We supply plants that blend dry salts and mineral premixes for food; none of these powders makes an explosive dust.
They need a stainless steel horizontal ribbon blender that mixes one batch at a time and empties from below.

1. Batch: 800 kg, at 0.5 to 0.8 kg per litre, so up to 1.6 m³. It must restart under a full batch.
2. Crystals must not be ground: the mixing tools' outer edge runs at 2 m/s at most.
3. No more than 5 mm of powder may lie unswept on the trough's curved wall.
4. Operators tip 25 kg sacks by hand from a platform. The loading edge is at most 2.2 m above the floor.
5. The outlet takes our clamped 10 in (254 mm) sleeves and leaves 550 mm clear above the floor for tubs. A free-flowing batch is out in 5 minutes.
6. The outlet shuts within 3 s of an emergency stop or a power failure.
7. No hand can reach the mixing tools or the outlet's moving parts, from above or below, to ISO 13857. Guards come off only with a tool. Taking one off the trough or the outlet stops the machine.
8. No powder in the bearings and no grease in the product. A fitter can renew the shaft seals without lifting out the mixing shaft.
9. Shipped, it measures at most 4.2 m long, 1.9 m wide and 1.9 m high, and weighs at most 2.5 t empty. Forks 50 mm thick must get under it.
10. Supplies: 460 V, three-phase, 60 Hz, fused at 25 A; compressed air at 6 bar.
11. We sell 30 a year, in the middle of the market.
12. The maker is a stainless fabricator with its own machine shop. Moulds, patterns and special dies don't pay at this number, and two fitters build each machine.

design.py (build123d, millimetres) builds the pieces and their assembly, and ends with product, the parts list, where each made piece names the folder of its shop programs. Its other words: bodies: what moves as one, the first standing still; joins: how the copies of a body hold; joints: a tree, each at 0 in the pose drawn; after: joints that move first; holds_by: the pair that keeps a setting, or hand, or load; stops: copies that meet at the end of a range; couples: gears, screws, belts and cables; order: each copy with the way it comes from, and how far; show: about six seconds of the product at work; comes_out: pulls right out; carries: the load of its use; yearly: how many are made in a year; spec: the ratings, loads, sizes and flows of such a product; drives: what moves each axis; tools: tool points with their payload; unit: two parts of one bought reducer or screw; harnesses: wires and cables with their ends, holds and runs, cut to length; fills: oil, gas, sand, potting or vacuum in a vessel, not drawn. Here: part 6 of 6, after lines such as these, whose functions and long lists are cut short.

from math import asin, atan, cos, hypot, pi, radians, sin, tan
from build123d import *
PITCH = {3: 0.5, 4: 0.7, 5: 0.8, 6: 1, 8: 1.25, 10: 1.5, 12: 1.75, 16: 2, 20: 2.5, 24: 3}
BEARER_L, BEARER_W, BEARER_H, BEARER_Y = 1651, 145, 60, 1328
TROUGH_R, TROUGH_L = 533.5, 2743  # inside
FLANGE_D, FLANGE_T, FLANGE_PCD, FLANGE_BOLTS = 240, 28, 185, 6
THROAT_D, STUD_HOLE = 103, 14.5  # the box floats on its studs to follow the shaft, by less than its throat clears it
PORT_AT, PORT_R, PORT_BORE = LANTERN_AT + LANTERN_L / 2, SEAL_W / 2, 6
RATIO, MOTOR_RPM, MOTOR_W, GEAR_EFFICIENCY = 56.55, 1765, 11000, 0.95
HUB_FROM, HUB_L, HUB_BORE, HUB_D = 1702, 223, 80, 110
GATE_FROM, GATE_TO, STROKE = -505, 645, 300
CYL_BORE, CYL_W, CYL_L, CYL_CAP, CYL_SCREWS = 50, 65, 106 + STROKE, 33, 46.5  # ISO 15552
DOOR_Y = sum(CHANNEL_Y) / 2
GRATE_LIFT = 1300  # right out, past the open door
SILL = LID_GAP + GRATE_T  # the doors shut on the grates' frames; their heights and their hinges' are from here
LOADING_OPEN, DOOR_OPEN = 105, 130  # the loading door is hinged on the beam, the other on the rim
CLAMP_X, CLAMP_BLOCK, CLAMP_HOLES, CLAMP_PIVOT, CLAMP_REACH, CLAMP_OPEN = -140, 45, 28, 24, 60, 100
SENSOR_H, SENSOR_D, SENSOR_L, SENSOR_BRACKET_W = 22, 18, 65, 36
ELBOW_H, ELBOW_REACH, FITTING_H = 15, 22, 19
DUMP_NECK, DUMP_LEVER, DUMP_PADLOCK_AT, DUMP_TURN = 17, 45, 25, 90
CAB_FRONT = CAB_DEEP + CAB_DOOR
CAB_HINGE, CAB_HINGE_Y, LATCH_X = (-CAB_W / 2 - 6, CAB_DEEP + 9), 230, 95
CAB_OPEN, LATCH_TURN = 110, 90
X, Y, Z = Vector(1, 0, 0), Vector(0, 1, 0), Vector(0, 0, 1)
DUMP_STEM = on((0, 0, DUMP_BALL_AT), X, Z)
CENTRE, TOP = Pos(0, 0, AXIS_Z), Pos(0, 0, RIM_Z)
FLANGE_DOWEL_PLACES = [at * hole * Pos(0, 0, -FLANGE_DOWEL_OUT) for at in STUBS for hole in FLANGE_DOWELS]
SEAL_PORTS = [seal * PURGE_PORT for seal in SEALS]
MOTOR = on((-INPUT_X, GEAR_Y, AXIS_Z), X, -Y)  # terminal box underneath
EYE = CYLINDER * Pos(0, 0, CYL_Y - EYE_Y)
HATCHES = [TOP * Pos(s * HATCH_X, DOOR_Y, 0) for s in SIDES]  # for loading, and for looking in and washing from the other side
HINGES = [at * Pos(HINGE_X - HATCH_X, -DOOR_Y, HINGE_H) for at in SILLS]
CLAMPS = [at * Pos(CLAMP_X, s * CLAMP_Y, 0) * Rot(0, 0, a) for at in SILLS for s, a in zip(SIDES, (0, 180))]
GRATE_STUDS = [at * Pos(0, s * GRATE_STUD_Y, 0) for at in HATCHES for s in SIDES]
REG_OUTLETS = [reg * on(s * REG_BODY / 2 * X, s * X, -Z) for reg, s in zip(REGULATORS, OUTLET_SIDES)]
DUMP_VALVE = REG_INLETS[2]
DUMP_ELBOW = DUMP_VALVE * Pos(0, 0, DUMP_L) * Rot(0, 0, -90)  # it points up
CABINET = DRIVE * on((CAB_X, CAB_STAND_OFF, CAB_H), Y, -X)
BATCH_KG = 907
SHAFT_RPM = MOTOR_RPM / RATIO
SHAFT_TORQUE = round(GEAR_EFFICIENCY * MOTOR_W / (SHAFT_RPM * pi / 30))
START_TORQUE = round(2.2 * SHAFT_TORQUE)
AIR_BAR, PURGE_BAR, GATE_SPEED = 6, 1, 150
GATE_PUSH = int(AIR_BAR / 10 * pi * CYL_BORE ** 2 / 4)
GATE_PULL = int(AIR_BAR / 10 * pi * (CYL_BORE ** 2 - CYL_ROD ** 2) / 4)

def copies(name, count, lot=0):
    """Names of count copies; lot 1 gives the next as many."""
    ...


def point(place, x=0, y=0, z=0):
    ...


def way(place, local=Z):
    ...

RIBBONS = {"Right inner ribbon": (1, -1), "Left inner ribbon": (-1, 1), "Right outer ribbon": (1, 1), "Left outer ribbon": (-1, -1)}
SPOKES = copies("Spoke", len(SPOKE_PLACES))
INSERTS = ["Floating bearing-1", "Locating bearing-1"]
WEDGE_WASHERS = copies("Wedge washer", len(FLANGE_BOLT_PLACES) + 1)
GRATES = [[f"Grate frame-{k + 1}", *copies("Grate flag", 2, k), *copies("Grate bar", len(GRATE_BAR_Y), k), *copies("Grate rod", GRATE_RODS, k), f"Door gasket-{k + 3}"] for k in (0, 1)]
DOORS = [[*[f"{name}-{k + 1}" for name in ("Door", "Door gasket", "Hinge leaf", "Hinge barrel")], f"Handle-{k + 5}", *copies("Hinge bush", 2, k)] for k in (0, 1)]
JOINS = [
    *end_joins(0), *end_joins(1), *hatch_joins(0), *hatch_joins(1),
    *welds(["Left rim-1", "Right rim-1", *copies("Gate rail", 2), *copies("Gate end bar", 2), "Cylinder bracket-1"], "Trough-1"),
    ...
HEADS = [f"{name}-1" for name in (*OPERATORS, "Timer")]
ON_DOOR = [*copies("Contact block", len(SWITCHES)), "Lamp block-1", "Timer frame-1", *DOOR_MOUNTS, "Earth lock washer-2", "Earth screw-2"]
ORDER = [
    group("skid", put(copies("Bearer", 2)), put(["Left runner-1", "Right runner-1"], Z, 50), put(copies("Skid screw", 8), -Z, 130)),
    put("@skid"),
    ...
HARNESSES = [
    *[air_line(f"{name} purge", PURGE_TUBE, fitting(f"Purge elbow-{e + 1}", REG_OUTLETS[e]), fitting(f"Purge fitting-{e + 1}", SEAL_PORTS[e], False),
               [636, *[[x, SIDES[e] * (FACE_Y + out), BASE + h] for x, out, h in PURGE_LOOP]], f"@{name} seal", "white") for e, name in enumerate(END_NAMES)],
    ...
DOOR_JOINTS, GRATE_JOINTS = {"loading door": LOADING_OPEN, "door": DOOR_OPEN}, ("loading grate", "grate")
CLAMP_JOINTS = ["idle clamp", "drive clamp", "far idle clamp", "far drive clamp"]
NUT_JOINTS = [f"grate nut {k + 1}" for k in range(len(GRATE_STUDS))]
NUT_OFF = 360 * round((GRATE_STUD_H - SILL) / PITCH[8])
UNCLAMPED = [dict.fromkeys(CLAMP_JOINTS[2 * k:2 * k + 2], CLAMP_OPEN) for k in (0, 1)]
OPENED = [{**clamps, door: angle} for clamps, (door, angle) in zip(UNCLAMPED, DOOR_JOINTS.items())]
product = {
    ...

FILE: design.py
    "bodies": {
        "frame": ["Trough-1"],
        "agitator": ["Main shaft-1", *copies("Shaft flange", 2), *SPOKES, *[copy for name in RIBBONS for copy in copies(name, 2)],
                     *copies("Stub flange", 2), "Idle stub-1", "Drive stub-1", *copies("Flange bolt", 2 * FLANGE_BOLTS),
                     *INSERTS,  # the bearings' outer rings stand still in their housings
                     "Gearbox output-1", "Drive key-1", "End washer-1", "End bolt-1", *WEDGE_WASHERS, *copies("Flange dowel", len(FLANGE_DOWEL_PLACES))],
        "rotor": ["Motor shaft-1", "Gearbox input-1"],
        "gate": ["Gate blade-1", "Blade lug-1", "Clevis-1", "Clevis pin-1", "Rod nut-1", "Cylinder rod-1"],
        "loading door": DOORS[0],
        "door": [*DOORS[1], "Stop arm-1", "Door buffer-2"],
        **{name: [f"Clamp arm-{k + 1}"] for k, name in enumerate(CLAMP_JOINTS)},
        **dict(zip(GRATE_JOINTS, GRATES)),
        **{name: [f"Grate nut-{k + 1}"] for k, name in enumerate(NUT_JOINTS)},
        "dump lever": ["Dump lever-1"],
        "cabinet door": ["Cabinet door-1", "Legend plate-1", *HEADS, *ON_DOOR],
        "cabinet latch": ["Cabinet latch-1"],
    },
    "joins": JOINS,
    "joints": [
        {"name": "agitator", "type": "hinge", "on": "frame", "moves": "agitator", "at": point(CENTRE), "axis": [0, 1, 0]},
        {"name": "rotor", "type": "hinge", "on": "frame", "moves": "rotor", "at": point(MOTOR), "axis": way(MOTOR)},
        {"name": "gate", "type": "slide", "on": "frame", "moves": "gate", "at": point(EYE), "axis": [0, 1, 0], "range": [0, STROKE]},
        *[{"name": name, "type": "hinge", "on": "frame", "moves": name, "at": point(at, z=CLAMP_PIVOT), "axis": way(at, X),
           "range": [0, CLAMP_OPEN], "holds_by": [f"Clamp base-{k + 1}", f"Clamp arm-{k + 1}"]} for k, (name, at) in enumerate(zip(CLAMP_JOINTS, CLAMPS))],
        *[{"name": name, "type": "hinge", "on": "frame", "moves": name, "at": point(HINGES[k], y=DOOR_Y), "axis": [0, 1, 0], "range": [0, angle],
           "after": UNCLAMPED[k]} for k, (name, angle) in enumerate(DOOR_JOINTS.items())],
        # The grates are fixed guards: it takes a spanner to free them, and the motor's brake stops the agitator
        *[{"name": name, "type": "screw", "on": "frame", "moves": name, "at": point(at, z=SILL), "axis": [0, 0, 1], "pitch": PITCH[8], "range": [0, NUT_OFF],
           "comes_out": True, "after": OPENED[k // 2]} for k, (name, at) in enumerate(zip(NUT_JOINTS, GRATE_STUDS))],
        *[{"name": name, "type": "slide", "on": "frame", "moves": name, "at": point(HATCHES[k]), "axis": [0, 0, 1], "range": [0, GRATE_LIFT], "comes_out": True, "holds_by": "hand",
           "after": OPENED[k] | dict.fromkeys(NUT_JOINTS[2 * k:2 * k + 2], NUT_OFF)} for k, name in enumerate(GRATE_JOINTS)],
        {"name": "dump valve", "type": "hinge", "on": "frame", "moves": "dump lever", "at": point(DUMP_VALVE * DUMP_STEM), "axis": way(DUMP_VALVE * DUMP_STEM),
         "range": [0, DUMP_TURN], "holds_by": ["Dump valve-1", "Dump lever-1"]},
        {"name": "cabinet door", "type": "hinge", "on": "frame", "moves": "cabinet door", "at": point(CABINET, CAB_HINGE[0], 0, CAB_HINGE[1]), "axis": [0, 0, -1],
         "range": [0, CAB_OPEN], "after": {"cabinet latch": LATCH_TURN}},
        {"name": "cabinet latch", "type": "hinge", "on": "cabinet door", "moves": "cabinet latch", "at": point(CABINET, LATCH_X, 0, CAB_FRONT), "axis": [0, 1, 0],
         "range": [0, LATCH_TURN], "holds_by": ["Cabinet door-1", "Cabinet latch-1"]},
    ],
    "stops": [
        {"joint": "gate", "at": 0, "between": ["Cylinder rod-1", "Cylinder body-1"]},
        {"joint": "gate", "at": STROKE, "between": ["Cylinder rod-1", "Cylinder body-1"]},
        *[{"joint": name, "at": 0, "between": [f"Door gasket-{k + 1}", f"Grate frame-{k + 1}"]} for k, name in enumerate(DOOR_JOINTS)],
        {"joint": "loading door", "at": LOADING_OPEN, "between": ["Hinge leaf-1", "Door buffer-1"]},
        {"joint": "door", "at": DOOR_OPEN, "between": ["Door buffer-2", "Trough-1"]},
        *[{"joint": name, "at": 0, "between": [f"Grate frame-{k + 1}", f"Grate stud-{2 * k + 1}"]} for k, name in enumerate(GRATE_JOINTS)],
    ],
    "couples": [{"follows": "rotor", "drive": "agitator", "ratio": RATIO, "between": ["Gearbox input-1", "Gearbox output-1"], "unit": True}],
    "drives": [
        # The motor's brake stops the agitator, which would coast for some seconds when empty
        {"joint": "agitator", "by": ["Motor housing-1", "Motor shaft-1"], "rated": SHAFT_TORQUE, "peak": START_TORQUE, "speed": round(6 * SHAFT_RPM), "brake": True},
        {"joint": "gate", "by": ["Cylinder body-1", "Cylinder rod-1"], "rated": GATE_PULL, "peak": GATE_PUSH, "speed": GATE_SPEED, "brake": False},
    ],
    "tools": [{"on": "Trough-1", "at": point(CENTRE, z=-TROUGH_R / 2), "payload_kg": BATCH_KG}],  # the batch lies along the whole trough
    "carries": [{"on": ["Trough-1"], "newtons": round(9.81 * BATCH_KG)}],
    "fills": [{"in": "Gearbox housing-1", "of": "mineral oil", "litres": 5}],
    "harnesses": HARNESSES,
    "order": ORDER,
    "show": [
        {"move": UNCLAMPED[0] | UNCLAMPED[1], "seconds": 0.6},
        {"move": DOOR_JOINTS, "seconds": 1.4},
        {"move": {"agitator": 360}, "seconds": 2, "steady": True},
        {"move": {"agitator": 720, "gate": STROKE}, "seconds": 2, "steady": True},
    ],
    "spec": {
        "size": [3708, BEARER_L, None],
        "grams": 2200000,
        "volts": 460, "watts": MOTOR_W,
        "mates": [["Motor housing-1", "IEC 160 B5 motor"], ["Gearbox housing-1", "IEC 160 B5 input"],
                  ["Drive stub-1", f"keyed shaft {HUB_BORE}"], ["Gearbox output-1", f"keyed hub {HUB_BORE}"],
                  ["Cylinder body-1", f"ISO cylinder front {CYL_BORE}"], ["Grate sensor-1", f"sensor M{SENSOR_D}"],
                  *[[cap, "G1/4 port", point(port), way(port)] for cap, port in zip(copies("Seal cap", 2), SEAL_PORTS)]],
        "work": [{"drive": "gate", "by": "fluid", "out": "gate", "travel": STROKE, "newtons": 400, "rated": GATE_PULL}],
        "loads": [{"joint": "agitator", "newton_metres": SHAFT_TORQUE}, {"in": "Cylinder body-1", "bar": AIR_BAR}],
        "flows": [*[{"of": "air", "bar": PURGE_BAR, "in": point(port, z=FITTING_H - 2), "out": point(port, z=THROAT_D / 2 + 1.25 - PORT_R), "bore": 2} for port in SEAL_PORTS],
                  {"of": "air", "bar": AIR_BAR, "in": point(DUMP_ELBOW, x=ELBOW_REACH - 2, z=ELBOW_H), "out": point(REG_OUTLETS[2], z=FITTING_H - 2), "bore": 4,
                   "open": {"dump valve": 0}, "shut": {"dump valve": DUMP_TURN}}],
    },
}
